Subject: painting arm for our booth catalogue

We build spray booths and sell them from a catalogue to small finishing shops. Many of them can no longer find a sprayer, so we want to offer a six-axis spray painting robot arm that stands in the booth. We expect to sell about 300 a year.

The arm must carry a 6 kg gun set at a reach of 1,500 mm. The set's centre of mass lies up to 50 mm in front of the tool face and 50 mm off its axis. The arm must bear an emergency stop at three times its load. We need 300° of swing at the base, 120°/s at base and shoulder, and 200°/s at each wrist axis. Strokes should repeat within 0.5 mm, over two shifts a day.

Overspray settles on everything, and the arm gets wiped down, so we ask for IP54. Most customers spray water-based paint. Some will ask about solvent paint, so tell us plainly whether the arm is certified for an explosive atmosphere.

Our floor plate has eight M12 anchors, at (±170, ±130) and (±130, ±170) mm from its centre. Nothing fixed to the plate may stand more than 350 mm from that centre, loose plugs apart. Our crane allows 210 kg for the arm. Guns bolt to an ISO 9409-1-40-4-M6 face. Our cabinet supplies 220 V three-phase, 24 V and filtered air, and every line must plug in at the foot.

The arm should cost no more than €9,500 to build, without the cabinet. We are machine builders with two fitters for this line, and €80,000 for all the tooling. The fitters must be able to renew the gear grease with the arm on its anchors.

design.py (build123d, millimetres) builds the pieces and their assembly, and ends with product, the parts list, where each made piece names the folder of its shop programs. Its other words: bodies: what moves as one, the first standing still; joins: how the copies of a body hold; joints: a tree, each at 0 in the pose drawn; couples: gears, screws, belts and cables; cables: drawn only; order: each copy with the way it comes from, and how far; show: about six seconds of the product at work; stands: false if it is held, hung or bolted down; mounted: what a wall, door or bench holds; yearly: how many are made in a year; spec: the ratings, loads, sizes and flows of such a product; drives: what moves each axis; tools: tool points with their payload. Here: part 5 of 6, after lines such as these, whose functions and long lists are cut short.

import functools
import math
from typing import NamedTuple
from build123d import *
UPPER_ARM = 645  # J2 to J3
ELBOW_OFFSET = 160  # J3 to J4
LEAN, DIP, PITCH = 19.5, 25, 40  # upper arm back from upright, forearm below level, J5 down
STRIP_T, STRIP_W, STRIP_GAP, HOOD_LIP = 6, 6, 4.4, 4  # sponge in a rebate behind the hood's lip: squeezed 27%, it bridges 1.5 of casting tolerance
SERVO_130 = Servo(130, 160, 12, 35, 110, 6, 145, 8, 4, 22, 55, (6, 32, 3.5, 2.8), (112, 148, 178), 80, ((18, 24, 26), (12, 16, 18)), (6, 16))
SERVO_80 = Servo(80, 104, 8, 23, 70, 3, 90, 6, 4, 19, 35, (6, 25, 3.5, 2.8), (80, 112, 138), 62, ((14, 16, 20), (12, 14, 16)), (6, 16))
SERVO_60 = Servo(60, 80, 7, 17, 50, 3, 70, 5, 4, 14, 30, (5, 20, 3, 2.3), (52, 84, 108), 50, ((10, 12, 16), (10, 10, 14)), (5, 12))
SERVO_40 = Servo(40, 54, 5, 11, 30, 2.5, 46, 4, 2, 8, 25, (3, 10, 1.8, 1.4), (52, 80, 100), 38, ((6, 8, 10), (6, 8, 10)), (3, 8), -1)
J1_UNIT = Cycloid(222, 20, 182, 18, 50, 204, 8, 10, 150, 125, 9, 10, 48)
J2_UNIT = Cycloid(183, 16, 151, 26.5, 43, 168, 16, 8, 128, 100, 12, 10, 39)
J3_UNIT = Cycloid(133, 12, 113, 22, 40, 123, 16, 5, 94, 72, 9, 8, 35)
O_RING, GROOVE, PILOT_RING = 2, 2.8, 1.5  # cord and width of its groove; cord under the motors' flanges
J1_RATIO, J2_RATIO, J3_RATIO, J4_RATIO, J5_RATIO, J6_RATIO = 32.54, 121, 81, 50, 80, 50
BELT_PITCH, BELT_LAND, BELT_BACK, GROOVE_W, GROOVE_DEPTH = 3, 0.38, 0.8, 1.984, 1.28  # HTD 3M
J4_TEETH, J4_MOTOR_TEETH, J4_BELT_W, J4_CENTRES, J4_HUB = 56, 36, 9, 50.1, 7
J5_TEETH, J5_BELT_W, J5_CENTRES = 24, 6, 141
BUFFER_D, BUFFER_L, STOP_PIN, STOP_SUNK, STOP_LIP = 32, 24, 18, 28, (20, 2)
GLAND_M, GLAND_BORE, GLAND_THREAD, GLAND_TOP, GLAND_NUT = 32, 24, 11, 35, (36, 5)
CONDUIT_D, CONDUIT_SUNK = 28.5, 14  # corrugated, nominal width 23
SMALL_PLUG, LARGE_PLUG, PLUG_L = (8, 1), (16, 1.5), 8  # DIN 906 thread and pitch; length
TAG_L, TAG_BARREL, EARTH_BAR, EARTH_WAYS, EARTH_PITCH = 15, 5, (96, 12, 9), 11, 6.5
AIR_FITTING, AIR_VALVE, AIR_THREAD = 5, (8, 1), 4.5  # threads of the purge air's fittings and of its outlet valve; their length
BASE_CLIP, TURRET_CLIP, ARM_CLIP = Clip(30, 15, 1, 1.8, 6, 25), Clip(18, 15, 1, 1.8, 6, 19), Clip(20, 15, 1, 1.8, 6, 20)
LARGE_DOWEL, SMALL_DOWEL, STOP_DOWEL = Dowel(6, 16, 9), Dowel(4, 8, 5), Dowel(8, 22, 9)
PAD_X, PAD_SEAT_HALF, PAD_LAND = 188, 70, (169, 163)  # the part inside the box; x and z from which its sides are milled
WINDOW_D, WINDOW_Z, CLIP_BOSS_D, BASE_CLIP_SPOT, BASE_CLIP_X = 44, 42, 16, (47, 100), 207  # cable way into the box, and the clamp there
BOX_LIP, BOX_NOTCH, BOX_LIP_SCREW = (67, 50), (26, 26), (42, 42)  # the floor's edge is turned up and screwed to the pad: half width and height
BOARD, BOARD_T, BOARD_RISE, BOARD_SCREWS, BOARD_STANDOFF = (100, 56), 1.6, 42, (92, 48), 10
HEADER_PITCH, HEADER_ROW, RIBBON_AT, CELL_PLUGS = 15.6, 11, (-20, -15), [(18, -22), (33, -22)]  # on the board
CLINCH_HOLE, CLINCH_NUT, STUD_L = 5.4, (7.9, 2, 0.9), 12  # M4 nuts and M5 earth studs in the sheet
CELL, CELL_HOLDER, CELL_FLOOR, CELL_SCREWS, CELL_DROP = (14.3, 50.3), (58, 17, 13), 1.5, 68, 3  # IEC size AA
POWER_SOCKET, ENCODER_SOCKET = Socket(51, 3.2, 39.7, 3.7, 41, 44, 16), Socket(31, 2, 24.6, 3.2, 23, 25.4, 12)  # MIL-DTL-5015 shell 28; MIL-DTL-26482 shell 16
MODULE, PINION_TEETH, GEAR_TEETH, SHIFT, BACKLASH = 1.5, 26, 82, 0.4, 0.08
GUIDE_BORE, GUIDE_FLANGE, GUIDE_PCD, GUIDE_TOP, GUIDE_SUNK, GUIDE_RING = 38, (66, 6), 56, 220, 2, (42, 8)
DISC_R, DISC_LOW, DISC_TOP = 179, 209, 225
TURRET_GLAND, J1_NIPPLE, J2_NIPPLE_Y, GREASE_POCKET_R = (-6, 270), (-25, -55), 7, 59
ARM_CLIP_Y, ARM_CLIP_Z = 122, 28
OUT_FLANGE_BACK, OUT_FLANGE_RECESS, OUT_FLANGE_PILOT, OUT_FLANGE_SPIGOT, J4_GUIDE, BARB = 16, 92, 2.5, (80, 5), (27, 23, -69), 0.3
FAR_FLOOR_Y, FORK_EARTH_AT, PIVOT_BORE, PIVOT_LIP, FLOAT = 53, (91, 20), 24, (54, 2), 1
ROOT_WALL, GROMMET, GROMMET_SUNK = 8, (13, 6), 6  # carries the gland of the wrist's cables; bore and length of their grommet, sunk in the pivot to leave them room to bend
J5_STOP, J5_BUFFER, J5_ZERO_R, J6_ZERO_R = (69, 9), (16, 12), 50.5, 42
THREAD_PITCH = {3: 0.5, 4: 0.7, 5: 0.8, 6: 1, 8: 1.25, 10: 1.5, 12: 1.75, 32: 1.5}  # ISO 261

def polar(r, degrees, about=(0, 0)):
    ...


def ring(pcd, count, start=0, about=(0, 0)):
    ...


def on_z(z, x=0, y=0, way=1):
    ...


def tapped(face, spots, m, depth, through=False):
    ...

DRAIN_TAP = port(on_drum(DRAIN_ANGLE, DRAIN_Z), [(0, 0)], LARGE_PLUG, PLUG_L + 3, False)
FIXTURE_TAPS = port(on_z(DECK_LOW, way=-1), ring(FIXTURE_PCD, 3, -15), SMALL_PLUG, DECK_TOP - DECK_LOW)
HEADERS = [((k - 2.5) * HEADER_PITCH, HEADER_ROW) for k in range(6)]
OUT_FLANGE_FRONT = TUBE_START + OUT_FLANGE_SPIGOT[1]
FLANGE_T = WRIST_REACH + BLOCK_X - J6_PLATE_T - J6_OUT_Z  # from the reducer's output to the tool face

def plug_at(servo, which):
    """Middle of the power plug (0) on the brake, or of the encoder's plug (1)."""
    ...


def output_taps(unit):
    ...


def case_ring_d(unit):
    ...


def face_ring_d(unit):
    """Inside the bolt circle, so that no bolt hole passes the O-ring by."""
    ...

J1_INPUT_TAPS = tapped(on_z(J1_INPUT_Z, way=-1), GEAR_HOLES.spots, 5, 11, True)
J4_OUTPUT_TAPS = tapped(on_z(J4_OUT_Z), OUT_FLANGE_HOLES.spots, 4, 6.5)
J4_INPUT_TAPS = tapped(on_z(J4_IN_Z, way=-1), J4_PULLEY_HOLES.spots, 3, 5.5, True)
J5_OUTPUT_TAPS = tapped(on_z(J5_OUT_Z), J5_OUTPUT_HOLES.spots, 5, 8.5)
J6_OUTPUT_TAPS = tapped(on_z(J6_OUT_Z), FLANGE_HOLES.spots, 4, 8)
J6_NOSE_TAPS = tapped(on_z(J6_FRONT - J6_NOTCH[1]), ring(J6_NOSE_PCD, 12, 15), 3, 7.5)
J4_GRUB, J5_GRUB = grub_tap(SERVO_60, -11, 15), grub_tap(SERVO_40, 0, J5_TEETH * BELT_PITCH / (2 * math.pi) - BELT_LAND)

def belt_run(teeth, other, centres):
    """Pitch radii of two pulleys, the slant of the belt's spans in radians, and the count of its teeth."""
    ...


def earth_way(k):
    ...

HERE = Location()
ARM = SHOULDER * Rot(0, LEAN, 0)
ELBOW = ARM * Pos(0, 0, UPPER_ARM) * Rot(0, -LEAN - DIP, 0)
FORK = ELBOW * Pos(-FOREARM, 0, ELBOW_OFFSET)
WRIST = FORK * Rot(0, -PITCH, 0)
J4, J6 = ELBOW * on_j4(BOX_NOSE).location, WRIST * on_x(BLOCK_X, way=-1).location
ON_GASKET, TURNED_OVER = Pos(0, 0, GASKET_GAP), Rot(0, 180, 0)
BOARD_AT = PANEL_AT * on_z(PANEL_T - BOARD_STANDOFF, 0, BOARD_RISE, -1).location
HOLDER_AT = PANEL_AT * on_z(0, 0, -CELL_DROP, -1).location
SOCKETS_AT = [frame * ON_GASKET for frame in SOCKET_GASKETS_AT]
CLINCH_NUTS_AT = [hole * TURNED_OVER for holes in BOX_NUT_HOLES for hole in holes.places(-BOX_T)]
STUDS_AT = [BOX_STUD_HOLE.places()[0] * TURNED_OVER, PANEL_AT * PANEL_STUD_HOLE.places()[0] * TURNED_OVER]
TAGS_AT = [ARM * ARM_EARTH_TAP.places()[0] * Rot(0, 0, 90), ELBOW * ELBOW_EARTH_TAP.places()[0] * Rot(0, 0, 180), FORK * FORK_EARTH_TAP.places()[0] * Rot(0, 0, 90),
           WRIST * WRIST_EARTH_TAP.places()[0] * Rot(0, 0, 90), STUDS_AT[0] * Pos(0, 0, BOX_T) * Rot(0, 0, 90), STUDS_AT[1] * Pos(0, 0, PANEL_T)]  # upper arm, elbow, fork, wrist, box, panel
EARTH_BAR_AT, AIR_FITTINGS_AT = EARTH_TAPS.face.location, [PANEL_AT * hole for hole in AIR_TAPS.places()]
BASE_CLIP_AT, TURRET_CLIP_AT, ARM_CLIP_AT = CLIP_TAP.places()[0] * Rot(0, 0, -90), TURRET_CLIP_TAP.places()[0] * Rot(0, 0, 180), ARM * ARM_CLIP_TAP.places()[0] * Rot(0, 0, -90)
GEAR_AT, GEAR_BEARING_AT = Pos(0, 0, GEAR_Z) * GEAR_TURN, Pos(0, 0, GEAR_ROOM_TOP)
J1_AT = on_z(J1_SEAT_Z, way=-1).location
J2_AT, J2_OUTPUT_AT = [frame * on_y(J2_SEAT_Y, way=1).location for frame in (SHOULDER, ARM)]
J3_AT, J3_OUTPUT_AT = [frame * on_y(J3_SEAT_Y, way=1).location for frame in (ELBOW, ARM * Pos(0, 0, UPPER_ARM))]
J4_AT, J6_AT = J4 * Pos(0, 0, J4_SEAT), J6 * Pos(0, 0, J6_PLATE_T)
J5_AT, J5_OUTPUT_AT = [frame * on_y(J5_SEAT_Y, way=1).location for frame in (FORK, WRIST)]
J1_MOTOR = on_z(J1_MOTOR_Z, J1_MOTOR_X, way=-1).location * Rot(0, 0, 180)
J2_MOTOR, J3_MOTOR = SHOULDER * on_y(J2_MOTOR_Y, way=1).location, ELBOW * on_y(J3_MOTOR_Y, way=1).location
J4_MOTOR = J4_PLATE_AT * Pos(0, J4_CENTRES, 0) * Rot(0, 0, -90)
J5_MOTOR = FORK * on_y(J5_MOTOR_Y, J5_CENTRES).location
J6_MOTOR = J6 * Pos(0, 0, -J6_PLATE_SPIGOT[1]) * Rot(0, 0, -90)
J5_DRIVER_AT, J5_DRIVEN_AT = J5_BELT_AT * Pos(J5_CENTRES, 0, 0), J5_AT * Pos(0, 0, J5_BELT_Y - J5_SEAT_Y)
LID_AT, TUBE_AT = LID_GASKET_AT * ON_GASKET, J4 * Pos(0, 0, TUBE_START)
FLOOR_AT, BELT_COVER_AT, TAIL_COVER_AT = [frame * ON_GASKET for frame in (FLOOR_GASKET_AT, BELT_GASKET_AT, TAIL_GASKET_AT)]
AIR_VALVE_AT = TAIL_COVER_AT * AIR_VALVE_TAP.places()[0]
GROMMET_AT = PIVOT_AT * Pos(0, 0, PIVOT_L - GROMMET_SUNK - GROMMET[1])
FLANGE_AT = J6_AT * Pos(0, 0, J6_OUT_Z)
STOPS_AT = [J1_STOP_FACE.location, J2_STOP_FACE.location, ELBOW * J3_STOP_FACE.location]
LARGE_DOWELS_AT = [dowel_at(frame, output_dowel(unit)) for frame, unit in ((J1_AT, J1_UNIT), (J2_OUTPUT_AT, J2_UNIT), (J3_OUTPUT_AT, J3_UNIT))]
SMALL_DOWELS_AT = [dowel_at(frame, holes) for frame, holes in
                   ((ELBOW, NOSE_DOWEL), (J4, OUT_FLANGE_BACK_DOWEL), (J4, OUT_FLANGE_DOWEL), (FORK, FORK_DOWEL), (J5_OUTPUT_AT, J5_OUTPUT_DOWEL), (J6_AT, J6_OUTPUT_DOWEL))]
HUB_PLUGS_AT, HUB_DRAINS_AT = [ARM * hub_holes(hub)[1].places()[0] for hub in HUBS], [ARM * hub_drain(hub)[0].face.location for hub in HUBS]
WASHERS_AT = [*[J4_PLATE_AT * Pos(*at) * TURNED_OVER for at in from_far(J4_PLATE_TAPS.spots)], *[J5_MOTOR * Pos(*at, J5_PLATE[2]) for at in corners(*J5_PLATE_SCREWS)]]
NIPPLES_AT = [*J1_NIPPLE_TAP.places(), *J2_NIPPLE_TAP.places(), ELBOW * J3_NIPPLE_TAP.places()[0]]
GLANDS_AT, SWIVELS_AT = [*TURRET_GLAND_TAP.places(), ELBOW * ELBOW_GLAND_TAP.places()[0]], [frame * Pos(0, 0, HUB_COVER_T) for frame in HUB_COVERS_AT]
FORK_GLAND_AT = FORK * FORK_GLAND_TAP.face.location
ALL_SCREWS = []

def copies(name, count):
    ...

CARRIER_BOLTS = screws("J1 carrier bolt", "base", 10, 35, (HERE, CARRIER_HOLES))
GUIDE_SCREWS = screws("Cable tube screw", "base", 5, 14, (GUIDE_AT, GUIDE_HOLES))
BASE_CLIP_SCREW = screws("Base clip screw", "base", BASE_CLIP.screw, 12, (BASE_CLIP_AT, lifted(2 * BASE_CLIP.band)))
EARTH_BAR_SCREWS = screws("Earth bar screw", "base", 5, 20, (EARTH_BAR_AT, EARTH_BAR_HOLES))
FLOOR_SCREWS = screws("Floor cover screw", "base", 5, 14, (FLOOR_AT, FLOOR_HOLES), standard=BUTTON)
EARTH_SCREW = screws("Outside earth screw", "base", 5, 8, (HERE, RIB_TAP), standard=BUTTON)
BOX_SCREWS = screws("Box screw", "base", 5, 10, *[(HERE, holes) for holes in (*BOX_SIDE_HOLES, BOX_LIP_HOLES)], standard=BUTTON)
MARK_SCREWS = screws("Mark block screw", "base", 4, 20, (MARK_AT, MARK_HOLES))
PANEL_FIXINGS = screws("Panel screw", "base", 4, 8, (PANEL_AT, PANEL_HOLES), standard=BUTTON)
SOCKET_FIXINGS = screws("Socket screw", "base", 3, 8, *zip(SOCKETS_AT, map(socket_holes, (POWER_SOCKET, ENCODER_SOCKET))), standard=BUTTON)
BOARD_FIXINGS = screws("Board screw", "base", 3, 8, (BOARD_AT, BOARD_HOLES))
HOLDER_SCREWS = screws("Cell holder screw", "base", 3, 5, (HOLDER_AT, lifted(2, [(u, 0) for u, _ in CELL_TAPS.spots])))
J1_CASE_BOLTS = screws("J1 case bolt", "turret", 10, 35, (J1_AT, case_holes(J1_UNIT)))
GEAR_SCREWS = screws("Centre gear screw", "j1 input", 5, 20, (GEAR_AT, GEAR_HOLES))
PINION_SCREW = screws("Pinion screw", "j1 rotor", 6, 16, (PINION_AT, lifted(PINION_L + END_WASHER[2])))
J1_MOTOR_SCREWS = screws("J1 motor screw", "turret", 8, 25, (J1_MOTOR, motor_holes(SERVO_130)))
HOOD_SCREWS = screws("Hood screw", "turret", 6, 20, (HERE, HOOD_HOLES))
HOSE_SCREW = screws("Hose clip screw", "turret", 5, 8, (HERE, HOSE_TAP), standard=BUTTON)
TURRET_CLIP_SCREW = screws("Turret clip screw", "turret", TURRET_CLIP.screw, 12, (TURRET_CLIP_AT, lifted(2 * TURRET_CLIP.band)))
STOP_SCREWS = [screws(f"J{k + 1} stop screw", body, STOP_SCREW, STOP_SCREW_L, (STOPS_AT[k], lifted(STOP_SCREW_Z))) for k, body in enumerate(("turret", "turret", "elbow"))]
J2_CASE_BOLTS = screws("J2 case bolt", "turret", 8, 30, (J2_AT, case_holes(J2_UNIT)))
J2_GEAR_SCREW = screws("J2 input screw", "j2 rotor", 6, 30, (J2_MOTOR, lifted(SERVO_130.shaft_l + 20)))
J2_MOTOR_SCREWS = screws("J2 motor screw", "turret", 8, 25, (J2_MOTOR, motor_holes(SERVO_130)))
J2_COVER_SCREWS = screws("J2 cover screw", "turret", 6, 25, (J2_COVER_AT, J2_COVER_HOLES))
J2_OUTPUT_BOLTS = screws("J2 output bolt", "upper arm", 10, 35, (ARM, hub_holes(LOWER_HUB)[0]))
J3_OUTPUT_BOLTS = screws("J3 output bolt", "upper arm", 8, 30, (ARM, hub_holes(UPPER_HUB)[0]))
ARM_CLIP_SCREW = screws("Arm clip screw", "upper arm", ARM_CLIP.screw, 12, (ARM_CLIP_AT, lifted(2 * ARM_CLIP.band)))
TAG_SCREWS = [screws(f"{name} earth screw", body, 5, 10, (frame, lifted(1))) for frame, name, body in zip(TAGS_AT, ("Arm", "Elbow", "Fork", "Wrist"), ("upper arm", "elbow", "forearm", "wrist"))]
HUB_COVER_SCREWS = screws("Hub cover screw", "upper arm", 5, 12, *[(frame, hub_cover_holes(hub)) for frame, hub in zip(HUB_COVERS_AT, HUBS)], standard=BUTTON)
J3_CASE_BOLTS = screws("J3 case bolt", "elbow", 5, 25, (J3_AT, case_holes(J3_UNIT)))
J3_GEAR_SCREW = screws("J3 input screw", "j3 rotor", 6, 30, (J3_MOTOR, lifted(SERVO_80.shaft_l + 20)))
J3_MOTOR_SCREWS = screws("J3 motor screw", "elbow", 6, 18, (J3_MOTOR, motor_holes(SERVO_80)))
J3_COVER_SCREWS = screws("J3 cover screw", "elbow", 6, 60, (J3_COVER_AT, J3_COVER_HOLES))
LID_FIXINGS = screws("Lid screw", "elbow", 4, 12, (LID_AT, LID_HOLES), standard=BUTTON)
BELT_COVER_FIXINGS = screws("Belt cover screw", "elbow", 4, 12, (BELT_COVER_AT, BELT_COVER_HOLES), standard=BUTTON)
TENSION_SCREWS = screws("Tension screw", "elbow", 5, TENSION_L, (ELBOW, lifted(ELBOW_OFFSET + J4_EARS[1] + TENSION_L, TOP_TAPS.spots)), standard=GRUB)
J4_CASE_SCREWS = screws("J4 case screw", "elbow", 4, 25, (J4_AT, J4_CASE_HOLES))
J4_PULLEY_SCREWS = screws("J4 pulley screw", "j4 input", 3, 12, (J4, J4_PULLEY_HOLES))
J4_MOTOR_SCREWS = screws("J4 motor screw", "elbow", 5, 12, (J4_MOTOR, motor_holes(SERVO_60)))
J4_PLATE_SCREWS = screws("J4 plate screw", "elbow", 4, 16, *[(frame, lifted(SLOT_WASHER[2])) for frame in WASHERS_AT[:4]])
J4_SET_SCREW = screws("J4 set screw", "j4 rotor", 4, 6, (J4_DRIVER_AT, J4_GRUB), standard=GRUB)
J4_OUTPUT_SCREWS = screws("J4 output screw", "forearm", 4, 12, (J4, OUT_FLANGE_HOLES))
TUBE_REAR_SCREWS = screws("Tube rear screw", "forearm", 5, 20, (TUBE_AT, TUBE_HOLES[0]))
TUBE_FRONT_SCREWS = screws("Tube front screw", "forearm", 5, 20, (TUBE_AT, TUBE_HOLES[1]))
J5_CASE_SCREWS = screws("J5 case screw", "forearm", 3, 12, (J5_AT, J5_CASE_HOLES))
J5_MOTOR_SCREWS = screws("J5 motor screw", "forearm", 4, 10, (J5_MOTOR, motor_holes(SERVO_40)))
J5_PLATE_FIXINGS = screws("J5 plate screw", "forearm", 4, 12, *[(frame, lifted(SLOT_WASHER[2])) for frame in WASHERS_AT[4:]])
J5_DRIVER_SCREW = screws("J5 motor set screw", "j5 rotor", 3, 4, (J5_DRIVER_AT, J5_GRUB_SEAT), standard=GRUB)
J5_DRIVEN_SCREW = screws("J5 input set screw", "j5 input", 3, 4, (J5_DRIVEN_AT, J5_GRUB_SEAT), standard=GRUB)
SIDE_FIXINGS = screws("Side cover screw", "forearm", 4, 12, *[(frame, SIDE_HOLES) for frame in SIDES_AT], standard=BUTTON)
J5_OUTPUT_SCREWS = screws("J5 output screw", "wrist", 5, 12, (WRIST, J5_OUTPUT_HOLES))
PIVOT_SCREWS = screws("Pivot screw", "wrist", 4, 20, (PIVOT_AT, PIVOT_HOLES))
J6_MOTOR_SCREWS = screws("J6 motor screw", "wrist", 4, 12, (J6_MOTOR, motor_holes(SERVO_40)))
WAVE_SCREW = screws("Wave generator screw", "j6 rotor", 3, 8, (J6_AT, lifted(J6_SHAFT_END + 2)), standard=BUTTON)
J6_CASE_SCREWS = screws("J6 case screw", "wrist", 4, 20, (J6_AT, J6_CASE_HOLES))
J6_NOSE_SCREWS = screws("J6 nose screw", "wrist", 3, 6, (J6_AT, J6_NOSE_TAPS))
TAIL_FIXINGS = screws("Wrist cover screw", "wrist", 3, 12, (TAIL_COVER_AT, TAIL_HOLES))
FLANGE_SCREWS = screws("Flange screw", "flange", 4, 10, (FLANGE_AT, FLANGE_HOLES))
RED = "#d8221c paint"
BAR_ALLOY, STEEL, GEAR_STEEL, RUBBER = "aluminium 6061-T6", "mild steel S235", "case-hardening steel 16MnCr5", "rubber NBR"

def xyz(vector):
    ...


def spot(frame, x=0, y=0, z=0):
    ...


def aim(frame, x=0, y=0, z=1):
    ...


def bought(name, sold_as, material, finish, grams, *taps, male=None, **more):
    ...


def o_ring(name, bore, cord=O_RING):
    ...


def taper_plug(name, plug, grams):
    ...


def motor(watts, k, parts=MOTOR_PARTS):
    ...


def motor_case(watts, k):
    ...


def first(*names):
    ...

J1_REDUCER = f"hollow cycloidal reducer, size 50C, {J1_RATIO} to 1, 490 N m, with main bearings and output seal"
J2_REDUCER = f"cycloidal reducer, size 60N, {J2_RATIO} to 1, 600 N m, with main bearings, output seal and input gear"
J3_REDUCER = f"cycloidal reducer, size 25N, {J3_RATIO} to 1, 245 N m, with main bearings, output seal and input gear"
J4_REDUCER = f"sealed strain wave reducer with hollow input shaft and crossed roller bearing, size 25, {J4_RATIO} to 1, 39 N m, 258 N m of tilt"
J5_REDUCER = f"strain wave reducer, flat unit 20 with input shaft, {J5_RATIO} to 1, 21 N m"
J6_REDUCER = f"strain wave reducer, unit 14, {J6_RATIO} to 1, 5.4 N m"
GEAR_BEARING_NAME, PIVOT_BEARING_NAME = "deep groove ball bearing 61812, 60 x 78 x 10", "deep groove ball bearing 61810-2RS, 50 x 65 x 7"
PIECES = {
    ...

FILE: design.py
    **bought("J1 reducer case", J1_REDUCER, "steel", "steel", 6000), **bought("J1 reducer carrier", J1_REDUCER, "steel", "steel", 7800, output_taps(J1_UNIT)),
    **bought("J1 reducer input", J1_REDUCER, "steel", "steel", 800, J1_INPUT_TAPS),
    **bought("J2 reducer case", J2_REDUCER, "steel", "steel", 2900), **bought("J2 reducer output", J2_REDUCER, "steel", "steel", 5750, output_taps(J2_UNIT)),
    **bought("J2 reducer input gear", J2_REDUCER, "steel", "steel", 250),
    **bought("J3 reducer case", J3_REDUCER, "steel", "steel", 1250), **bought("J3 reducer output", J3_REDUCER, "steel", "steel", 2400, output_taps(J3_UNIT)),
    **bought("J3 reducer input gear", J3_REDUCER, "steel", "steel", 150),
    **bought("J4 reducer case", J4_REDUCER, "steel", "steel", 1300), **bought("J4 reducer output", J4_REDUCER, "steel", "steel", 600, J4_OUTPUT_TAPS),
    **bought("J4 reducer input", J4_REDUCER, "steel", "steel", 150, J4_INPUT_TAPS),
    **bought("J5 reducer case", J5_REDUCER, "steel", "steel", 420), **bought("J5 reducer output", J5_REDUCER, "steel", "steel", 220, J5_OUTPUT_TAPS),
    **bought("J5 reducer input", J5_REDUCER, "steel", "steel", 80),
    **bought("J6 reducer case", J6_REDUCER, "steel", RED, 350, J6_NOSE_TAPS), **bought("J6 reducer output", J6_REDUCER, "steel", "steel", 130, J6_OUTPUT_TAPS),
    **bought("J6 wave generator", J6_REDUCER, "steel", "steel", 40),
    **bought("Gear bearing inner ring", GEAR_BEARING_NAME, "steel", "steel", 50), **bought("Gear bearing outer ring", GEAR_BEARING_NAME, "steel", "steel", 55),
    **bought("Pivot bearing inner ring", PIVOT_BEARING_NAME, "steel", "steel", 25), **bought("Pivot bearing outer ring", PIVOT_BEARING_NAME, "steel", "steel", 27),
    **bought("J1 shaft seal", "rotary shaft seal 45 x 62 x 8, type A, nbr", RUBBER, "black rubber", 18),
    **{name: entry for axis, unit, servo in (("J1", J1_UNIT, SERVO_130), ("J2", J2_UNIT, SERVO_130), ("J3", J3_UNIT, SERVO_80))
       for name, entry in (o_ring(f"{axis} case", case_ring_d(unit)) | o_ring(f"{axis} face", face_ring_d(unit) - O_RING) | o_ring(f"{axis} motor", servo.pilot, PILOT_RING)).items()},
    **o_ring("Cable tube", GUIDE_RING[0]), **taper_plug("J1 grease plug", LARGE_PLUG, 10),
    **taper_plug("Hub grease plug", SMALL_PLUG, 2.5), **taper_plug("Hub plug", SMALL_PLUG, 2.5), **taper_plug("Deck plug", SMALL_PLUG, 2.5),
    **{name: entry for end in ("front", "rear") for name, entry in bought(f"Hood {end} strip", f"self-adhesive EPDM sponge strip {STRIP_W} x {STRIP_T}, cut to length", "foam", "black rubber", 4).items()},
    **bought("Power socket gasket", "flange gasket for MIL-DTL-5015 shell 28, 1 thick", "rubber CR", "black rubber", 2),
    **bought("Encoder socket gasket", "flange gasket for MIL-DTL-26482 shell 16, 1 thick", "rubber CR", "black rubber", 0.7),
    **{name: entry for w, length in (servo.key[:2] for servo in (SERVO_130, SERVO_80, SERVO_60, SERVO_40))
       for name, entry in bought(f"Key {w}x{length}", f"parallel key DIN 6885 A {w} x {w} x {length}", "steel", "steel", round(w * w * length * 0.0075, 1)).items()},
    **bought("End washer", "shaft end washer 6.6 x 28 x 3", "steel", "blackened steel", 14),
    **bought("J4 motor pulley", f"timing pulley HTD 3M, {J4_MOTOR_TEETH} teeth, for a {J4_BELT_W} belt, flanged, keyed bore {SERVO_60.shaft}", "aluminium", "aluminium", 40, J4_GRUB),
    **bought("J5 pulley", f"timing pulley HTD 3M, {J5_TEETH} teeth, for a {J5_BELT_W} belt, flanged, keyed bore {SERVO_40.shaft}", "aluminium", "aluminium", 10, J5_GRUB),
    **{name: entry for axis, width, run in (("J4", J4_BELT_W, (J4_TEETH, J4_MOTOR_TEETH, J4_CENTRES)), ("J5", J5_BELT_W, (J5_TEETH, J5_TEETH, J5_CENTRES))) for count in [belt_run(*run)[3]]
       for name, entry in bought(f"{axis} belt", f"timing belt round-tooth 3 mm, {width} wide, endless, {count * BELT_PITCH} long, {count} teeth", "rubber", "black rubber", 6, flexible=True).items()},
    **{name: entry for part, dowel, grams in (("Large dowel", LARGE_DOWEL, 2.9), ("Small dowel", SMALL_DOWEL, 0.7))
       for name, entry in bought(part, f"diamond locating pin {dowel.d} x {dowel.length}, straight, shank p6, hardened steel", "steel", "steel", grams).items()},
    "J5 stop pin": {"bought": f"ISO2338 {STOP_DOWEL.d}x{STOP_DOWEL.length}"},
    **bought("Stop buffer", f"polyurethane buffer sleeve {STOP_PIN} x {BUFFER_D} x {BUFFER_L}, 90 Shore A", "TPU", "black rubber", 16),
    **bought("J5 buffer", "polyurethane buffer sleeve {} x {} x {}, 90 Shore A".format(STOP_DOWEL.d, *J5_BUFFER), "TPU", "black rubber", 2),
    **bought("Grease nipple", "grease nipple DIN 71412 A, M6", "steel", "zinc steel", 3, male=(6, THREAD_PITCH[6], 5.5)),
    **{name: entry for part, sold_as in (("Cable gland", "cable gland M32 x 1.5 with a slit insert for several cables"),
                                         ("Conduit gland", "conduit fitting M32 x 1.5, nominal width 23, sealed, with a slit strain-relief insert for several cables"),
                                         ("Conduit swivel", "swivelling conduit fitting M32 x 1.5, nominal width 23, sealed"))
       for name, entry in bought(part, sold_as, "PA6", "black plastic", 28, male=(GLAND_M, THREAD_PITCH[GLAND_M], GLAND_THREAD)).items()},

    **bought("Swivel nut", "lock nut M32 x 1.5 for cable glands", "brass", "nickel", 14, tapped(on_z(GLAND_NUT[1]), [(0, 0)], GLAND_M, GLAND_NUT[1])),
    **bought("Pivot grommet", f"slit strain-relief insert {PIVOT_BORE} x {GROMMET[1]} for several cables", RUBBER, "black rubber", 2.3),
    **{name: entry for part, clip, grams in (("Base", BASE_CLIP, 19), ("Turret", TURRET_CLIP, 13), ("Arm", ARM_CLIP, 14))
       for name, entry in bought(f"{part} clip", f"rubber-lined cable clamp DIN 3016, {clip.d} x {clip.width}, for M{clip.screw}", "steel", "zinc steel", grams).items()},
    **bought("Earth tag", "ring terminal M5, crimped, for 2.5 to 6 mm2", "copper", "tin", 2),
    **bought("Earth bar", f"earth bar with {EARTH_WAYS} screw ways for 6 mm2", "brass", "brass", 70),
    **bought("Power socket", "circular connector MIL-DTL-5015 shell 28, box mount, sealed, keyed, 37 contacts, 500 V 13 A, 22 A for a short time", "aluminium", "#4b5238 paint", 85),
    **bought("Encoder socket", "circular connector MIL-DTL-26482 shell 16, box mount, sealed, keyed, 26 contacts", "aluminium", "#4b5238 paint", 28),
    **bought("Purge fitting", "push-in pneumatic fitting M5, 6 mm tube, straight, 10 bar", "brass", "nickel", 10, male=(AIR_FITTING, THREAD_PITCH[AIR_FITTING], AIR_THREAD)),
    **bought("Purge valve", "pressure relief vent M8 x 1 with sintered filter, opens at 1 kPa", "brass", "nickel", 11, male=(*AIR_VALVE, AIR_THREAD)),
    **bought("Cell holder", "battery holder 1 x AA with ears and leads", "PP", "black plastic", 7),
    **bought("Encoder cell", "lithium thionyl chloride primary cell ER14505, size AA, 3.6 V 2.4 Ah", "steel", "#6a3fa0 plastic", 18),
    "Standoff": {"bought": f"STANDOFF M3x{BOARD_STANDOFF}"}, "Clinch nut": {"bought": "CLINCH M4"}, "Earth stud": {"bought": f"STUD M5x{STUD_L}"},
    "Earth nut": {"bought": "ISO7040 M5"}, "Slot washer": {"bought": "ISO7089 M4"},
    **{group.name: {"bought": "{} M{}x{}".format(*group.size), "finish": "blackened steel"} for group in ALL_SCREWS}}

J4_WASHERS, J5_WASHERS = [copies("Slot washer", len(WASHERS_AT))[part] for part in (slice(4), slice(4, None))]
CLINCH_NUTS, J5_STOP_PINS, J5_BUFFERS = copies("Clinch nut", len(CLINCH_NUTS_AT)), copies("J5 stop pin", 2), copies("J5 buffer", 2)
DOWELS = dict(zip([*copies("Large dowel", len(LARGE_DOWELS_AT)), *copies("Small dowel", len(SMALL_DOWELS_AT))],  # each with the piece into which it is pressed
                  first("J1 reducer carrier", "J2 reducer output", "J3 reducer output", "Elbow", "J4 output flange", "J4 output flange", "Fork", "J5 reducer output", "J6 reducer output")))
BODIES = {
    "base": first("Base", "Connector box", "Connector panel", "J1 reducer carrier", "J1 cable tube"),
    "turret": [*first("Turret", "Hood", "J2 cover", "J1 reducer case", "J1 case O-ring", "Gear bearing outer ring", "J1 shaft seal", "J2 reducer case", "J2 case O-ring", "Conduit gland"),
               *first("Hood front strip", "Hood rear strip", "J2 gasket", "J1 motor O-ring", "J2 motor O-ring", "Turret clip"),
               *motor_case(1500, 1), *motor_case(1500, 2), *copies("Stop pin", 2), *copies("Stop buffer", 2), *copies("Grease nipple", 2)],
    "j1 input": first("J1 reducer input", "J1 centre gear", "Gear bearing inner ring"),
    "j1 rotor": first("Servo 1500 W rotor", "Key 6x32", "J1 pinion", "End washer"),
    "j2 rotor": ["Servo 1500 W rotor-2", "Key 6x32-2", "J2 reducer input gear-1"],
    "upper arm": [*first("Upper arm", "Lower hub cover", "Upper hub cover", "J2 reducer output", "J2 face O-ring", "J3 reducer output", "J3 face O-ring"),
                  *first("Lower hub gasket", "Upper hub gasket", "Arm clip", "Earth tag"), *[name for part in ("Hub plug", "Hub grease plug", "Conduit swivel", "Swivel nut") for name in copies(part, 2)]],
    "elbow": [*first("Elbow", "J3 cover", "Elbow lid", "J3 reducer case", "J3 case O-ring", "J4 collar", "J4 reducer case", "J4 motor plate", "J4 belt", "Belt cover"),
              *motor_case(750, 1), *motor_case(200, 1), "Stop pin-3", "Stop buffer-3", "Grease nipple-3", "Conduit gland-2", "Earth tag-2",
              *first("J3 gasket", "Lid gasket", "Belt gasket", "J3 motor O-ring"), *J4_WASHERS],
    "j3 rotor": first("Servo 750 W rotor", "Key 6x25", "J3 reducer input gear"),
    "j4 input": first("J4 reducer input", "J4 pulley"),
    "j4 rotor": first("Servo 200 W rotor", "Key 5x20", "J4 motor pulley"),
    "forearm": [*first("J4 reducer output", "J4 output flange", "J4 cable tube", "Forearm tube", "Fork", "J5 reducer case", "J5 motor plate", "J5 belt", "Cable gland", "Pivot bearing outer ring"),
                *copies("Side cover", 2), *copies("Side gasket", 2), *motor_case(100, 1), *J5_WASHERS, *J5_STOP_PINS, *J5_BUFFERS, "Earth tag-3"],
    "j5 input": ["J5 reducer input-1", "Key 3x10-2", "J5 pulley-2"],
    "j5 rotor": first("Servo 100 W rotor", "Key 3x10", "J5 pulley"),
    "wrist": [*first("Wrist body", "J5 reducer output", "J5 pivot", "Pivot bearing inner ring", "J6 motor plate", "J6 reducer case"), *motor_case(100, 2),
              *first("Pivot grommet", "Wrist gasket", "Wrist cover", "Purge valve"), "Earth tag-4"],
    "j6 rotor": ["Servo 100 W rotor-2", "Key 3x10-3", "J6 wave generator-1"],
    "flange": first("J6 reducer output", "Tool flange")}
for members in BODIES.values():
    members += [pin for pin, piece in DOWELS.items() if piece in members]
for group in ALL_SCREWS:
    BODIES[group.body] += group.copies


def hinge(name, on, moves, frame, axis, *limits):
    return {"name": name, "type": "hinge", "on": on, "moves": moves, "at": spot(frame), "axis": axis, **({"range": list(limits)} if limits else {})}


def drive(joint, watts, k, rated, peak, speed):
    return {"joint": joint, "by": motor(watts, k, ("stator", "rotor")), "rated": rated, "peak": peak, "speed": speed, "brake": True}


UPWARD, ACROSS = [0, 0, 1], [0, 1, 0]
BENT = LEAN + DIP  # J3 from its zero
JOINTS = [
    hinge("j1", "base", "turret", J1_AT, UPWARD, -165, 165),
    hinge("j2", "turret", "upper arm", J2_AT, ACROSS, -95 - LEAN, 70 - LEAN),
    hinge("j3", "upper arm", "elbow", J3_AT, ACROSS, BENT - 85, BENT + 75),
    hinge("j4", "elbow", "forearm", J4_AT, aim(J4), -180, 180),
    hinge("j5", "forearm", "wrist", J5_AT, ACROSS, PITCH - 115, PITCH + 115),
    hinge("j6", "wrist", "flange", J6_AT, aim(J6), -360, 360),
    hinge("j1 input", "turret", "j1 input", GEAR_AT, UPWARD), hinge("j1 rotor", "turret", "j1 rotor", J1_MOTOR, UPWARD),
    hinge("j2 rotor", "turret", "j2 rotor", J2_MOTOR, ACROSS), hinge("j3 rotor", "elbow", "j3 rotor", J3_MOTOR, ACROSS),
    hinge("j4 input", "elbow", "j4 input", J4_AT, aim(J4)), hinge("j4 rotor", "elbow", "j4 rotor", J4_MOTOR, aim(J4)),
    hinge("j5 input", "forearm", "j5 input", J5_AT, ACROSS), hinge("j5 rotor", "forearm", "j5 rotor", J5_MOTOR, ACROSS),
    hinge("j6 rotor", "wrist", "j6 rotor", J6_MOTOR, aim(J6))]
COUPLES = [
    {"follows": "j1 input", "drive": "j1", "ratio": -J1_RATIO, "between": first("J1 reducer input", "J1 reducer carrier"), "unit": True},
    {"follows": "j1 rotor", "drive": "j1 input", "ratio": -GEAR_TEETH / PINION_TEETH, "between": first("J1 pinion", "J1 centre gear")},
    {"follows": "j2 rotor", "drive": "j2", "ratio": J2_RATIO, "between": first("J2 reducer input gear", "J2 reducer output"), "unit": True},
    {"follows": "j3 rotor", "drive": "j3", "ratio": -J3_RATIO, "between": first("J3 reducer input gear", "J3 reducer output"), "unit": True},
    {"follows": "j4 input", "drive": "j4", "ratio": -J4_RATIO, "between": first("J4 reducer input", "J4 reducer output"), "unit": True},
    {"follows": "j4 rotor", "drive": "j4 input", "between": first("J4 motor pulley", "J4 pulley"), "belt": "J4 belt-1"},
    {"follows": "j5 input", "drive": "j5", "ratio": -J5_RATIO, "between": first("J5 reducer input", "J5 reducer output"), "unit": True},
    {"follows": "j5 rotor", "drive": "j5 input", "between": copies("J5 pulley", 2), "belt": "J5 belt-1"},
    {"follows": "j6 rotor", "drive": "j6", "ratio": -J6_RATIO, "between": first("J6 wave generator", "J6 reducer output"), "unit": True}]


# ---------------------------------------------------------------- harness
def way(body, frame, *rows):
    """Points of a cable's way: x, y, z and the heading there."""
    return [(body, Vector(spot(frame, *row[:3])), Vector(aim(frame, *row[3:])).normalized()) for row in rows]


def strand(path, side, u, v):
    """One cable of a bundle, u toward side and v square to it; the bundle does not twist."""
    side, heading, out = Vector(side), path[0][2], []
    for body, at, ahead in path:
        turn = heading.cross(ahead)
        if turn.length > 1e-6:
            side = side.rotate(Axis((0, 0, 0), turn), heading.get_angle(ahead))
        heading = ahead
        out.append((body, at + side * u + ahead.cross(side) * v, ahead))
    return out


def cable(d, *parts, finish="black rubber"):
    return {"d": d, "finish": finish, "through": [[body, xyz(at), xyz(ahead)] for part in parts for body, at, ahead in part]}


def loop(body, start, end):
    """A half circle on the far side, from one conduit fitting to the next."""
    a, b, out = *[Vector(frame.position.X, LOOP_Y, frame.position.Z) for frame in (start, end)], Vector(ACROSS)
    return [(body, a, out), (body, (a + b) / 2 + out * (b - a).length / 2, (b - a).normalized()), (body, b, -out)]


def conduit(body, start, end):
    mouth = (0, 0, GLAND_TOP - CONDUIT_SUNK)
    return cable(CONDUIT_D, way(body, start, (*mouth, 0, 0, 1)), loop(body, start, end), way("upper arm", end, (*mouth, 0, 0, -1)), finish="black plastic")


def plug_end(body, frame, servo, which, face, slant=(0, 0)):
    """The end of a cable on the front (1), top (0) or rear (-1) of a motor's plug."""
    at = plug_at(servo, which) + Vector(0 if face else servo.plugs[which][0] / 2, 0, face * servo.plugs[which][2] / 2)
    return way(body, frame, (*at, 0 if face else -1, slant[0], slant[1] - face))


def backward(path):
    return [(body, at, -ahead) for body, at, ahead in path[::-1]]


def tag_end(body, k):
    return way(body, TAGS_AT[k], (0, -TAG_L, TAG_BARREL / 2, 0, 1, 0))


def bar_end(k, side):
    """On the earth bar, from above (1) or from below (-1)."""
    return way("base", EARTH_BAR_AT, (earth_way(k), side * EARTH_BAR[1] / 2, EARTH_BAR[2] / 2, 0, -side, 0))


def through_clip(body, frame, clip, heading):
    return way(body, frame, *[(heading * end * clip.width / 2, -clip.reach, clip.height, heading, 0, 0) for end in (-1, 1)])


# Torsion cables, for 360 degrees a metre. Each bundle is held on both sides of its joint and laid at mid-travel; it is drawn in from the box, plugs first.
# J1: 165 degrees in 0.48 m, from the base clip to the turret's clip or gland. J2: 83 in 0.5 m, from that gland to the arm clip. J3: 80 in 1 m, on to the elbow's gland.
# J4: 180 in 0.6 m, on to the fork's gland. J5: 115 in 0.33 m, on to the grommet in the pivot. The conduits turn in their swivels.
LOOP_Y, RISE_R, ARM_SHIFT = 212, 38, 5
BOX_X, ARM_Y = BASE_CLIP_X + BASE_CLIP.height, ARM_CLIP_Y + ARM_CLIP.height
TRUNK = [*way("turret", HERE, (0, 0, DISC_TOP, 0, 0, -1)), *way("base", HERE, (0, 0, WINDOW_Z + RISE_R, 0, 0, -1), (RISE_R, 0, WINDOW_Z, 1, 0, 0), (PAD_X - 40, 0, WINDOW_Z, 1, 0, 0), (PAD_X - 3, 4, WINDOW_Z, 1, 0.25, 0)),
         *through_clip("base", BASE_CLIP_AT, BASE_CLIP, -1)]  # from the turret down to the box
SLACK = TRUNK + way("base", HERE, (BOX_X, 22, 124, 0, 0, 1), (BOX_X, -16, 162, 0, -1, 0), (BOX_X, -54, 124, 0, 0, -1))  # lets the panel come out
TO_SOCKET = SLACK + way("base", SOCKETS_AT[0], (0, 0, -POWER_SOCKET.back, 0, 0, 1))
TO_HUB = [*way("turret", HERE, (0, ARM_SHIFT, DISC_TOP, 0, 0, 1), (TURRET_GLAND[0], 52, TURRET_GLAND[1], 0, 1, 0)), *loop("turret", GLANDS_AT[0], SWIVELS_AT[0]),
          *way("upper arm", ARM, (0, ARM_Y + ARM_CLIP_Z, 0, 0, -1, 0))]
TO_ELBOW = [*TO_HUB, *way("upper arm", ARM, (0, ARM_Y, ARM_CLIP_Z, 0, 0, 1), (0, ARM_Y, UPPER_ARM - ARM_CLIP_Z, 0, 0, 1), (0, ARM_Y + ARM_CLIP_Z, UPPER_ARM, 0, 1, 0)),
            *loop("elbow", SWIVELS_AT[1], GLANDS_AT[1]), *way("elbow", GLANDS_AT[1], (0, 0, -GLAND_THREAD, 0, 0, -1))]
TO_FORK = [*way("elbow", ELBOW, (20, 0, ELBOW_OFFSET, -1, 0, 0)), *way("elbow", J4, (0, 0, J4_GUIDE[2] - 3, 0, 0, 1)),
           *way("forearm", J4, (0, 0, OUT_FLANGE_FRONT + 5, 0, 0, 1), *[(*polar(22, 90 * k), 95 + 40 * k, *polar(0.85, 90 * k + 90), 1) for k in range(4)]),  # a turn of slack in the tube
           *way("forearm", FORK_GLAND_AT, (0, 0, GLAND_TOP + 3, 0, 0, -1), (0, 0, -GLAND_THREAD, 0, 0, -1))]
POWER, BAR, EARTH = "socket", "bar", "#9cb82a plastic"
EIGHT, FIVE = ring(14.4, 8), ring(10.4, 5)  # round the J3 motor's cable in the arm; in the forearm


def through_j1(source, x, y):
    """From the power socket, the earth bar or a header of the board, through the base clip and up through J1."""
    run = backward(strand({POWER: TO_SOCKET, BAR: TRUNK}.get(source, SLACK), (1, 0, 0), x, -y))
    if source == POWER:
        return run
    if source == BAR:
        return [*backward(bar_end(8, 1)), *way("base", HERE, (PAD_X + 20, 22, 172, 1, 0, 0)), *run]
    across, row = HEADERS[source]
    down = max(across, -10)
    return [*way("base", BOARD_AT, (across, row, BOARD_T + 6, 0, 0, 1)), *way("base", HERE, (PAD_X + 58, down, 105, 0, 0, -1), (PAD_X + 50, (down - 54) / 2, 78, -0.3, -1, 0)), *run]


def in_turret(source, x, y, u, v):
    """The cables of the J1 and J2 motors, as far as their clip."""
    return through_j1(source, x, y) + strand(through_clip("turret", TURRET_CLIP_AT, TURRET_CLIP, 1), ACROSS, u, v)


def up_arm(source, u, v, run=TO_ELBOW):
    return through_j1(source, u, ARM_SHIFT + v) + strand(run, (1, 0, 0), u, v)[1:]


def to_fork(k):
    return strand(TO_FORK, ACROSS, *FIVE[k])


def up_bay(back, z):
    """A loop of slack round the fork's bay, and out of it to the far cheek."""
    return way("forearm", FORK, (185 - back, -1 - back, 14 + back / 2, -0.4 - back / 20, -0.1, 1), (173 - back, 15 - back, 30 + back / 2, -0.2, 1, -0.1), (176 - back, 49 - back / 2, 14 - back / 2, -0.2, 1, -0.3), (105, 68, z, -1, 0.2, -0.3))


def into_pivot(z, at):
    """Along the far cheek, and through the grommet."""
    return [*way("forearm", FORK, (FORK_EARTH_AT[0] - 40, 66, z, -1, 0, 0), (23, 70, z, -1, 0, 0)), *way("wrist", GROMMET_AT, *[(*at, end, 0, 0, -1) for end in (GROMMET[1], 0)])]


CABLES = [
    cable(9, in_turret(POWER, 4.6, -9, 4.5, 0), way("turret", HERE, (-84, -2, 294, 0, 0, 1), (-84, 3, 316, 0, 0.2, 1), (-46, 13, 354, 1, 0, 0)), plug_end("turret", J1_MOTOR, SERVO_130, 0, 0)),
    cable(5, in_turret(0, 11.5, -4.5, 0, -5.5), way("turret", HERE, (-74, -10, 294, 0, 0, 1), (-70, -10, 346, 0.1, 0, 1), (-30, -9, 386, 1, 0, 0)), plug_end("turret", J1_MOTOR, SERVO_130, 1, 0)),
    cable(9, in_turret(POWER, -4.6, -9, -4.5, 0), way("turret", HERE, (-88, -20, 300, 0, -0.1, 1), (-92, -30, 360, 0, -0.2, 1), (-96, -75, 407, 0, -1, 0)), plug_end("turret", J2_MOTOR, SERVO_130, 0, 1)),
    cable(5, in_turret(1, -11.5, -4.5, 0, 5.5), way("turret", HERE, (-95, -11, 300, 0, 0, 1), (-97, -16, 375, 0, -0.1, 1), (-99, -70, 429, 0, -1, 0)), plug_end("turret", J2_MOTOR, SERVO_130, 1, 1)),
    cable(7, up_arm(POWER, 0, 0), way("elbow", ELBOW, (68, 14, 115, 0, -0.2, -1), (56, -8, 45, -0.1, -0.3, -1), (47, -55, -9, 0, -1, 0)), plug_end("elbow", J3_MOTOR, SERVO_80, 0, 1)),
    cable(5, up_arm(2, *EIGHT[1]), way("elbow", ELBOW, (67, 24, 115, 0, -0.2, -1), (48, -6, 50, -0.1, -0.5, -1), (46, -55, 8, 0, -1, 0)), plug_end("elbow", J3_MOTOR, SERVO_80, 1, 1)),
    cable(6, up_arm(POWER, *EIGHT[0]), plug_end("elbow", J4_MOTOR, SERVO_60, 0, -1)),
    cable(5, up_arm(3, *EIGHT[3]), way("elbow", ELBOW, (71, 12, 147, 0, -1, 0)), plug_end("elbow", J4_MOTOR, SERVO_60, 1, -1)),
    cable(6, up_arm(POWER, *EIGHT[2]), to_fork(1), plug_end("forearm", J5_MOTOR, SERVO_40, 0, 0)),
    cable(5, up_arm(4, *EIGHT[5]), to_fork(0), plug_end("forearm", J5_MOTOR, SERVO_40, 1, 0)),
    cable(6, up_arm(POWER, *EIGHT[4]), to_fork(3), up_bay(6, 2), into_pivot(0, (0, 3)), way("wrist", WRIST, (-3, 25, 13, -0.1, -0.1, 1), (2, 12, 31, 0.4, -1, 0.3)), plug_end("wrist", J6_MOTOR, SERVO_40, 0, 0, (-0.9, -0.4))),
    cable(5, up_arm(5, *EIGHT[7]), to_fork(4), up_bay(0, 8), into_pivot(6, (3.5, -2)), way("wrist", WRIST, (2, 26, 20, -0.2, 0.1, 1), (13, 13, 40, 1, -0.9, 0)), plug_end("wrist", J6_MOTOR, SERVO_40, 1, 0, (-0.2, -0.8))),
    conduit("turret", GLANDS_AT[0], SWIVELS_AT[0]), conduit("elbow", GLANDS_AT[1], SWIVELS_AT[1]),
    cable(6, way("base", SOCKETS_AT[1], (0, 0, -ENCODER_SOCKET.back, 0, 0, -1)), way("base", HERE, (PAD_X + 56, 5, 106, 0, -0.7, 1)), way("base", BOARD_AT, (*RIBBON_AT, BOARD_T + 9, 0, 0, -1)), finish="grey plastic"),
    *[cable(3.5, *parts, finish=EARTH) for parts in (
        (way("base", SOCKETS_AT[0], (0, 14, -POWER_SOCKET.back, 0, 0, -1)), way("base", HERE, (PAD_X + 35, -22, 66, -1, 0, 0)), bar_end(2, -1)),
        (backward(bar_end(10, 1)), way("base", HERE, (PAD_X + 8, 48, 173, 0.3, 1, 0)), tag_end("base", 4)),
        (backward(bar_end(4, -1)), way("base", HERE, (PAD_X + 30, -8, 100, 1, 0, -0.3), (PAD_X + 58, 0, 72, 0.2, 0.2, -1), (PAD_X + 73, 6, 56, 1, 0.1, 0)), tag_end("base", 5)),
        (up_arm(BAR, *EIGHT[6], TO_HUB), way("upper arm", ARM, (8, 132, -16, 0.1, -1, 0)), tag_end("upper arm", 0)),
        (backward(tag_end("upper arm", 0)), way("upper arm", ARM, (4, 124, -3, 0, 0.4, 1)), strand(TO_ELBOW, (1, 0, 0), *EIGHT[6])[len(TO_HUB):],
         way("elbow", ELBOW, (20, 34, 196, -1, 0, 0.3), (-40, 38, 211.5, -1, 0, 0)), tag_end("elbow", 1)),
        (backward(tag_end("elbow", 1)), way("elbow", ELBOW, (-40, 33, 211.5, 1, -0.2, 0), (20, 16, 196, 1, -0.3, -0.3), (38, 6, 177, 0, -0.3, -1)), to_fork(2),
         way("forearm", FORK, (180, 24, -16, -0.1, 1, -0.2), (178, 44, -18, -0.1, 1, 0), (162, 59, -19, -1, 0, 0)), tag_end("forearm", 2)),
        (backward(tag_end("forearm", 2)), way("forearm", FORK, (118, 60, -8, 0, 0.3, 1), (106, 62, 4, -1, 0.2, 0)), into_pivot(-5, (-3.5, -2)),
         way("wrist", WRIST, (-2, 24, -15, 0.2, 0.1, -1), (14, 14, -34, 1, -0.2, 0), (35, 17, -32, 1, 0, 0)), tag_end("wrist", 3)))],
    *[cable(1.4, way("base", HOLDER_AT, (end * (CELL_HOLDER[0] / 2 - 2), 0, CELL_HOLDER[2], 0, 0, 1)), way("base", HERE, (PAD_X + 60, 10 + 15 * end, 140, 0, 0.3 - 0.3 * end, 1)),
            way("base", BOARD_AT, (CELL_PLUGS[0][0] + end, CELL_PLUGS[0][1], BOARD_T + 6, 0, 0, -1)), finish=colour) for end, colour in ((1, "red plastic"), (-1, "black plastic"))]]


# ---------------------------------------------------------------- order of assembly
def put(names, heading=None, travel=0, **more):
    return {"put": [names] if isinstance(names, str) else names, **({"from": heading, "travel": travel} if heading else {}), **more}


def aside(name, steps, heading=None, travel=0, **more):
    return [{"group": name, "steps": steps}, put("@" + name, heading, travel, **more)]


def screw_in(*sets, room=4):
    """One step for each side from which the screws of a set come."""
    steps = []
    for group in sets:
        sides = {}
        for name, place in zip(group.copies, group.places):
            sides.setdefault(tuple(aim(place)), []).append(name)
        steps += [put(names, list(side), group.size[2] + room) for side, names in sides.items()]
    return steps


def screw_round_tube(group):
    """These are laid in from the side, between the tube's flanges."""
    return [put(name, path=[aim(place, z=group.size[2] + 4), aim(TUBE_AT, at.X, at.Y, 0)])
            for name, place in zip(group.copies, group.places) for at in [(TUBE_AT.inverse() * place).position]]


def keyed_motor(watts, k, key, frame):
    return [put(motor(watts, k)), put(key, aim(frame, 1, 0, 0), 10)]


def sealed_reducer(axis, parts, frame):
    return [put(first(*parts)), put(f"{axis} case O-ring-1", in_place="opened"), put(f"{axis} face O-ring-1", aim(frame), 10), dowel(parts[1], frame)]


def dowel(piece, frame, k=0):
    return put([pin for pin in DOWELS if DOWELS[pin] == f"{piece}-1"][k], aim(frame), 12)


def stop(k):
    return [put(f"Stop buffer-{k + 1}", aim(STOPS_AT[k]), 30), put(f"Stop pin-{k + 1}", aim(STOPS_AT[k]), 60), *screw_in(STOP_SCREWS[k]), put(f"Grease nipple-{k + 1}", aim(NIPPLES_AT[k]), 15)]


def earth_tag(k):
    return [put(f"Earth tag-{k + 1}", aim(TAGS_AT[k]), 20), *screw_in(TAG_SCREWS[k])]


def earth_stud(k):
    """The stud is clinched from outside; tag and nut go on inside."""
    return [put(f"Earth stud-{k + 1}", aim(STUDS_AT[k], z=-1), 15), put(f"Earth tag-{len(TAG_SCREWS) + k + 1}", aim(STUDS_AT[k]), 15), put(f"Earth nut-{k + 1}", aim(STUDS_AT[k]), 15)]


def hub_cover(k, name):
    return aside(name.lower(), [put(f"{name}-1"), put(f"Conduit swivel-{k + 1}", ACROSS, 20), put(f"Swivel nut-{k + 1}", NEAR, 15)], ACROSS, 20)


DOWNWARD, NEAR, FORWARD, BACKWARD, REARWARD = [0, 0, -1], [0, -1, 0], aim(J4), aim(J4, z=-1), [1, 0, 0]
TURRET_STEPS = [
    put("Turret-1"), put("J1 shaft seal-1", DOWNWARD, 90),
    *aside("J1 reducer", [*sealed_reducer("J1", ("J1 reducer case", "J1 reducer carrier", "J1 reducer input"), J1_AT), *aside("centre gear", [put("J1 centre gear-1"), put(first("Gear bearing outer ring", "Gear bearing inner ring"), UPWARD, 15)], UPWARD, 20),
                          *screw_in(GEAR_SCREWS)], DOWNWARD, 80),
    *screw_in(J1_CASE_BOLTS), *stop(0)]
BASE_STEPS = [
    put("Base-1"), put("J1 grease plug-1", aim(DRAIN_TAP.face.location), 15), put(copies("Deck plug", len(FIXTURE_TAPS.spots)), DOWNWARD, 15), *aside("turret", TURRET_STEPS, UPWARD, 140), *screw_in(CARRIER_BOLTS),
    *aside("cable tube", [put("J1 cable tube-1"), put("Cable tube O-ring-1", in_place="opened")], DOWNWARD, 230), *screw_in(GUIDE_SCREWS),
    put("Floor gasket-1", DOWNWARD, 10), put("Floor cover-1", DOWNWARD, 15), *screw_in(FLOOR_SCREWS),
    put(first("Base clip", "Earth bar"), REARWARD, 40), put("Turret clip-1", UPWARD, 30), *screw_in(BASE_CLIP_SCREW, EARTH_BAR_SCREWS, TURRET_CLIP_SCREW, EARTH_SCREW)]
SHOULDER_STEPS = [
    *aside("J1 motor", [*keyed_motor(1500, 1, "Key 6x32-1", J1_MOTOR), put("J1 motor O-ring-1", DOWNWARD, 10), put("J1 pinion-1", DOWNWARD, 60), put("End washer-1", DOWNWARD, 10), *screw_in(PINION_SCREW)], UPWARD, 170),
    *screw_in(J1_MOTOR_SCREWS),
    *aside("J2 reducer", sealed_reducer("J2", ("J2 reducer case", "J2 reducer output"), J2_AT), ACROSS, 80), *screw_in(J2_CASE_BOLTS),
    *aside("J2 motor", [*keyed_motor(1500, 2, "Key 6x32-2", J2_MOTOR), put("J2 motor O-ring-1", ACROSS, 10), put("J2 reducer input gear-1", ACROSS, 60), *screw_in(J2_GEAR_SCREW)], NEAR, 200),
    *screw_in(J2_MOTOR_SCREWS), *stop(1), put("Conduit gland-1", ACROSS, 20), put("Upper arm-1", ACROSS, 40), *screw_in(J2_OUTPUT_BOLTS)]
J4_MOTOR_PATH = [aim(ELBOW, 13.5, 0, 0), aim(ELBOW, 0, 0, 34), aim(ELBOW, 200, 0, 0)]
ELBOW_STEPS = [
    put("Elbow-1"), *aside("J3 reducer", sealed_reducer("J3", ("J3 reducer case", "J3 reducer output"), J3_AT), ACROSS, 70), *screw_in(J3_CASE_BOLTS),
    *aside("J3 motor", [*keyed_motor(750, 1, "Key 6x25-1", J3_MOTOR), put("J3 motor O-ring-1", ACROSS, 10), put("J3 reducer input gear-1", ACROSS, 45), *screw_in(J3_GEAR_SCREW)], NEAR, 140), *screw_in(J3_MOTOR_SCREWS), *stop(2),
    dowel("Elbow", J4), put("J4 collar-1", FORWARD, 15),
    *aside("J4 reducer", [put(first("J4 reducer case", "J4 reducer output", "J4 reducer input")), put("J4 pulley-1", BACKWARD, 20), *screw_in(J4_PULLEY_SCREWS)], FORWARD, 100), *screw_in(J4_CASE_SCREWS),
    *aside("J4 motor", [*keyed_motor(200, 1, "Key 5x20-1", J4_MOTOR), put("J4 motor plate-1", FORWARD, 40), *screw_in(J4_MOTOR_SCREWS), put("J4 motor pulley-1", FORWARD, 30), *screw_in(J4_SET_SCREW)], path=J4_MOTOR_PATH),
    put("J4 belt-1", in_place="wound"),  # slipped over its pulleys through the window, with the motor slack
    put(J4_WASHERS, BACKWARD, 10), *screw_in(J4_PLATE_SCREWS), *screw_in(TENSION_SCREWS, room=30), *earth_tag(1), put("Conduit gland-2", ACROSS, 20),
    *aside("J4 output", [put("J4 output flange-1"), dowel("J4 output flange", J4 * TURNED_OVER), dowel("J4 output flange", J4, 1), put("J4 cable tube-1", FORWARD, 110)], FORWARD, 110), *screw_in(J4_OUTPUT_SCREWS)]
WRIST_STEPS = [
    put("Fork-1"), dowel("Fork", FORK_GLAND_AT), put("Cable gland-1", BACKWARD, 20), put(J5_STOP_PINS, NEAR, 25), put(J5_BUFFERS, ACROSS, 16), put("Wrist body-1", aim(WRIST, -1, 0, 0), 170),
    *aside("J5 reducer", [put(first("J5 reducer case", "J5 reducer output", "J5 reducer input")), dowel("J5 reducer output", J5_AT)], NEAR, 40), *screw_in(J5_CASE_SCREWS, J5_OUTPUT_SCREWS),
    *aside("pivot", [put("J5 pivot-1"), put(first("Pivot bearing outer ring", "Pivot bearing inner ring"), NEAR, 20)], ACROSS, 30), *screw_in(PIVOT_SCREWS), put("Pivot grommet-1", ACROSS, 20),
    *aside("J6 drive", [*keyed_motor(100, 2, "Key 3x10-3", J6_MOTOR), put("J6 motor plate-1", aim(J6), 30), *screw_in(J6_MOTOR_SCREWS),
                        put("J6 wave generator-1", aim(J6), 20), *screw_in(WAVE_SCREW), put(first("J6 reducer case", "J6 reducer output"), aim(J6), 20), *screw_in(J6_NOSE_SCREWS)], aim(J6), 130),
    *screw_in(J6_CASE_SCREWS), dowel("J6 reducer output", J6), put("Tool flange-1", aim(J6), 15), *screw_in(FLANGE_SCREWS), *earth_tag(3),
    put("Key 3x10-2", aim(J5_DRIVEN_AT, 1, 0, 0), 10), put("J5 pulley-2", NEAR, 20), *screw_in(J5_DRIVEN_SCREW),
    *aside("J5 motor", [*keyed_motor(100, 1, "Key 3x10-1", J5_MOTOR), put("J5 motor plate-1", NEAR, 30), *screw_in(J5_MOTOR_SCREWS), put("J5 pulley-1", NEAR, 20), *screw_in(J5_DRIVER_SCREW)], NEAR, 125),
    put("J5 belt-1", in_place="wound"),  # slipped over its pulleys with the motor slack
    put(J5_WASHERS, NEAR, 8), *screw_in(J5_PLATE_FIXINGS), *earth_tag(2)]
PANEL_STEPS = [
    put("Connector panel-1"), put(copies("Standoff", 4), REARWARD, 15), *earth_stud(1), put(copies("Purge fitting", 2), REARWARD, 10),
    put(first("Power socket gasket", "Encoder socket gasket"), REARWARD, 10), put(first("Power socket", "Encoder socket"), REARWARD, 25), *screw_in(SOCKET_FIXINGS),
    put(first("Encoder board", "Cell holder"), aim(BOARD_AT), 20), *screw_in(BOARD_FIXINGS, HOLDER_SCREWS), put("Encoder cell-1", aim(BOARD_AT), 20)]

BOX_STEPS = [put("Connector box-1"), *[put(name, path=[aim(place, z=10), [0, 0, BOX_LIP[1]]]) if place.position.Z < BOX_LIP[1] else put(name, aim(place), 10)
                                      for name, place in zip(CLINCH_NUTS, CLINCH_NUTS_AT)], *earth_stud(0)]
HOOD_STEPS = [put("Hood-1"), put("Hood front strip-1", in_place="wound"), put("Hood rear strip-1", in_place="wound")]  # stuck on from the roll along the edge
COVER_STEPS = [
    *aside("box", BOX_STEPS, REARWARD, 50), *screw_in(BOX_SCREWS), put("Mark block-1", UPWARD, 30), *screw_in(MARK_SCREWS),
    put("Panel gasket-1", REARWARD, 10), *aside("panel", PANEL_STEPS, REARWARD, 30), *screw_in(PANEL_FIXINGS),
    put(copies("Hub plug", 2), ACROSS, 15), *[put(f"Hub grease plug-{k + 1}", aim(place), 15) for k, place in enumerate(HUB_DRAINS_AT)], *earth_tag(0), put("Arm clip-1", ACROSS, 50), *screw_in(ARM_CLIP_SCREW),
    put(first("Lower hub gasket", "Upper hub gasket", "Belt gasket"), ACROSS, 10), *hub_cover(0, "Lower hub cover"), *hub_cover(1, "Upper hub cover"), put("Belt cover-1", ACROSS, 15), *screw_in(HUB_COVER_SCREWS, BELT_COVER_FIXINGS),
    *aside("hood", HOOD_STEPS, path=[[STRIP_GAP, 0, STRIP_GAP], [0, 0, 200]]), *screw_in(HOOD_SCREWS, room=150), *screw_in(HOSE_SCREW),
    put(first("J2 gasket", "J3 gasket"), NEAR, 100), put(first("J2 cover", "J3 cover"), NEAR, 100), *screw_in(J2_COVER_SCREWS, J3_COVER_SCREWS),
    put("Lid gasket-1", BACKWARD, 10), put("Elbow lid-1", BACKWARD, 20), *screw_in(LID_FIXINGS),
    put("Wrist gasket-1", aim(TAIL_COVER_AT), 10), *aside("wrist cover", [put("Wrist cover-1"), put("Purge valve-1", aim(AIR_VALVE_AT), 10)], aim(TAIL_COVER_AT), 15), *screw_in(TAIL_FIXINGS),
    *[put(f"Side {piece}-{k + 1}", side, 25) for piece in ("gasket", "cover") for k, side in enumerate((NEAR, ACROSS))], *screw_in(SIDE_FIXINGS)]
ORDER = [
    *BASE_STEPS, *SHOULDER_STEPS, *aside("elbow", ELBOW_STEPS, NEAR, 40), *screw_in(J3_OUTPUT_BOLTS),
    put("Forearm tube-1", FORWARD, 30), *screw_round_tube(TUBE_REAR_SCREWS), *aside("wrist", WRIST_STEPS, FORWARD, 45), *screw_round_tube(TUBE_FRONT_SCREWS), *COVER_STEPS]


def stroke(seconds, *angles):
    return {"move": dict(zip(("j1", "j2", "j3", "j4", "j5", "j6"), angles)), "seconds": seconds}


PAYLOAD, TOOL_POINT = 6, spot(FLANGE_AT, z=FLANGE_T)
GREASE_PORTS = [(NIPPLES_AT[0], DRAIN_TAP.face.location), *zip(NIPPLES_AT[1:], HUB_DRAINS_AT)]

product = {
    "name": "Six-axis spray painting robot arm",
    "yearly": 300,
    "pieces": PIECES,
    "bodies": BODIES,
    # The box's seams are welded shut; sealant fills its lap on the base and the seats of the hood's screws; spigots of collar, tube and wrist go together with flange sealant
    # The outer rings of the two thin bearings slide in their seats, so that they don't fight the reducers' own bearings.
    # Standoffs, nuts and studs are clinched into the sheet, and the sponge strips are self-adhesive
    "joins": [*[[name, "Connector panel-1", "press"] for name in (*copies("Standoff", 4), "Earth stud-2")], *[[name, "Connector box-1", "press"] for name in (*CLINCH_NUTS, "Earth stud-1")],
              *[[name, "Hood-1", "glue"] for name in first("Hood front strip", "Hood rear strip")], ["Encoder cell-1", "Cell holder-1", "snap"], ["J4 cable tube-1", "J4 output flange-1", "snap"],
              ["J1 shaft seal-1", "Turret-1", "press"], ["Gear bearing inner ring-1", "J1 centre gear-1", "press"], ["Pivot bearing inner ring-1", "J5 pivot-1", "press"],
              *[[pin, piece, "press"] for pin, piece in DOWELS.items()], *[[pin, "Fork-1", "press"] for pin in J5_STOP_PINS], *[[sleeve, pin, "press"] for sleeve, pin in zip(J5_BUFFERS, J5_STOP_PINS)],
              ["Pivot grommet-1", "J5 pivot-1", "press"]],
    "joints": JOINTS,  # the ranges are the controller's; buffers stand 3 to 4 degrees beyond them on J1 to J3 and J5; each axis has a hole for a zero pin
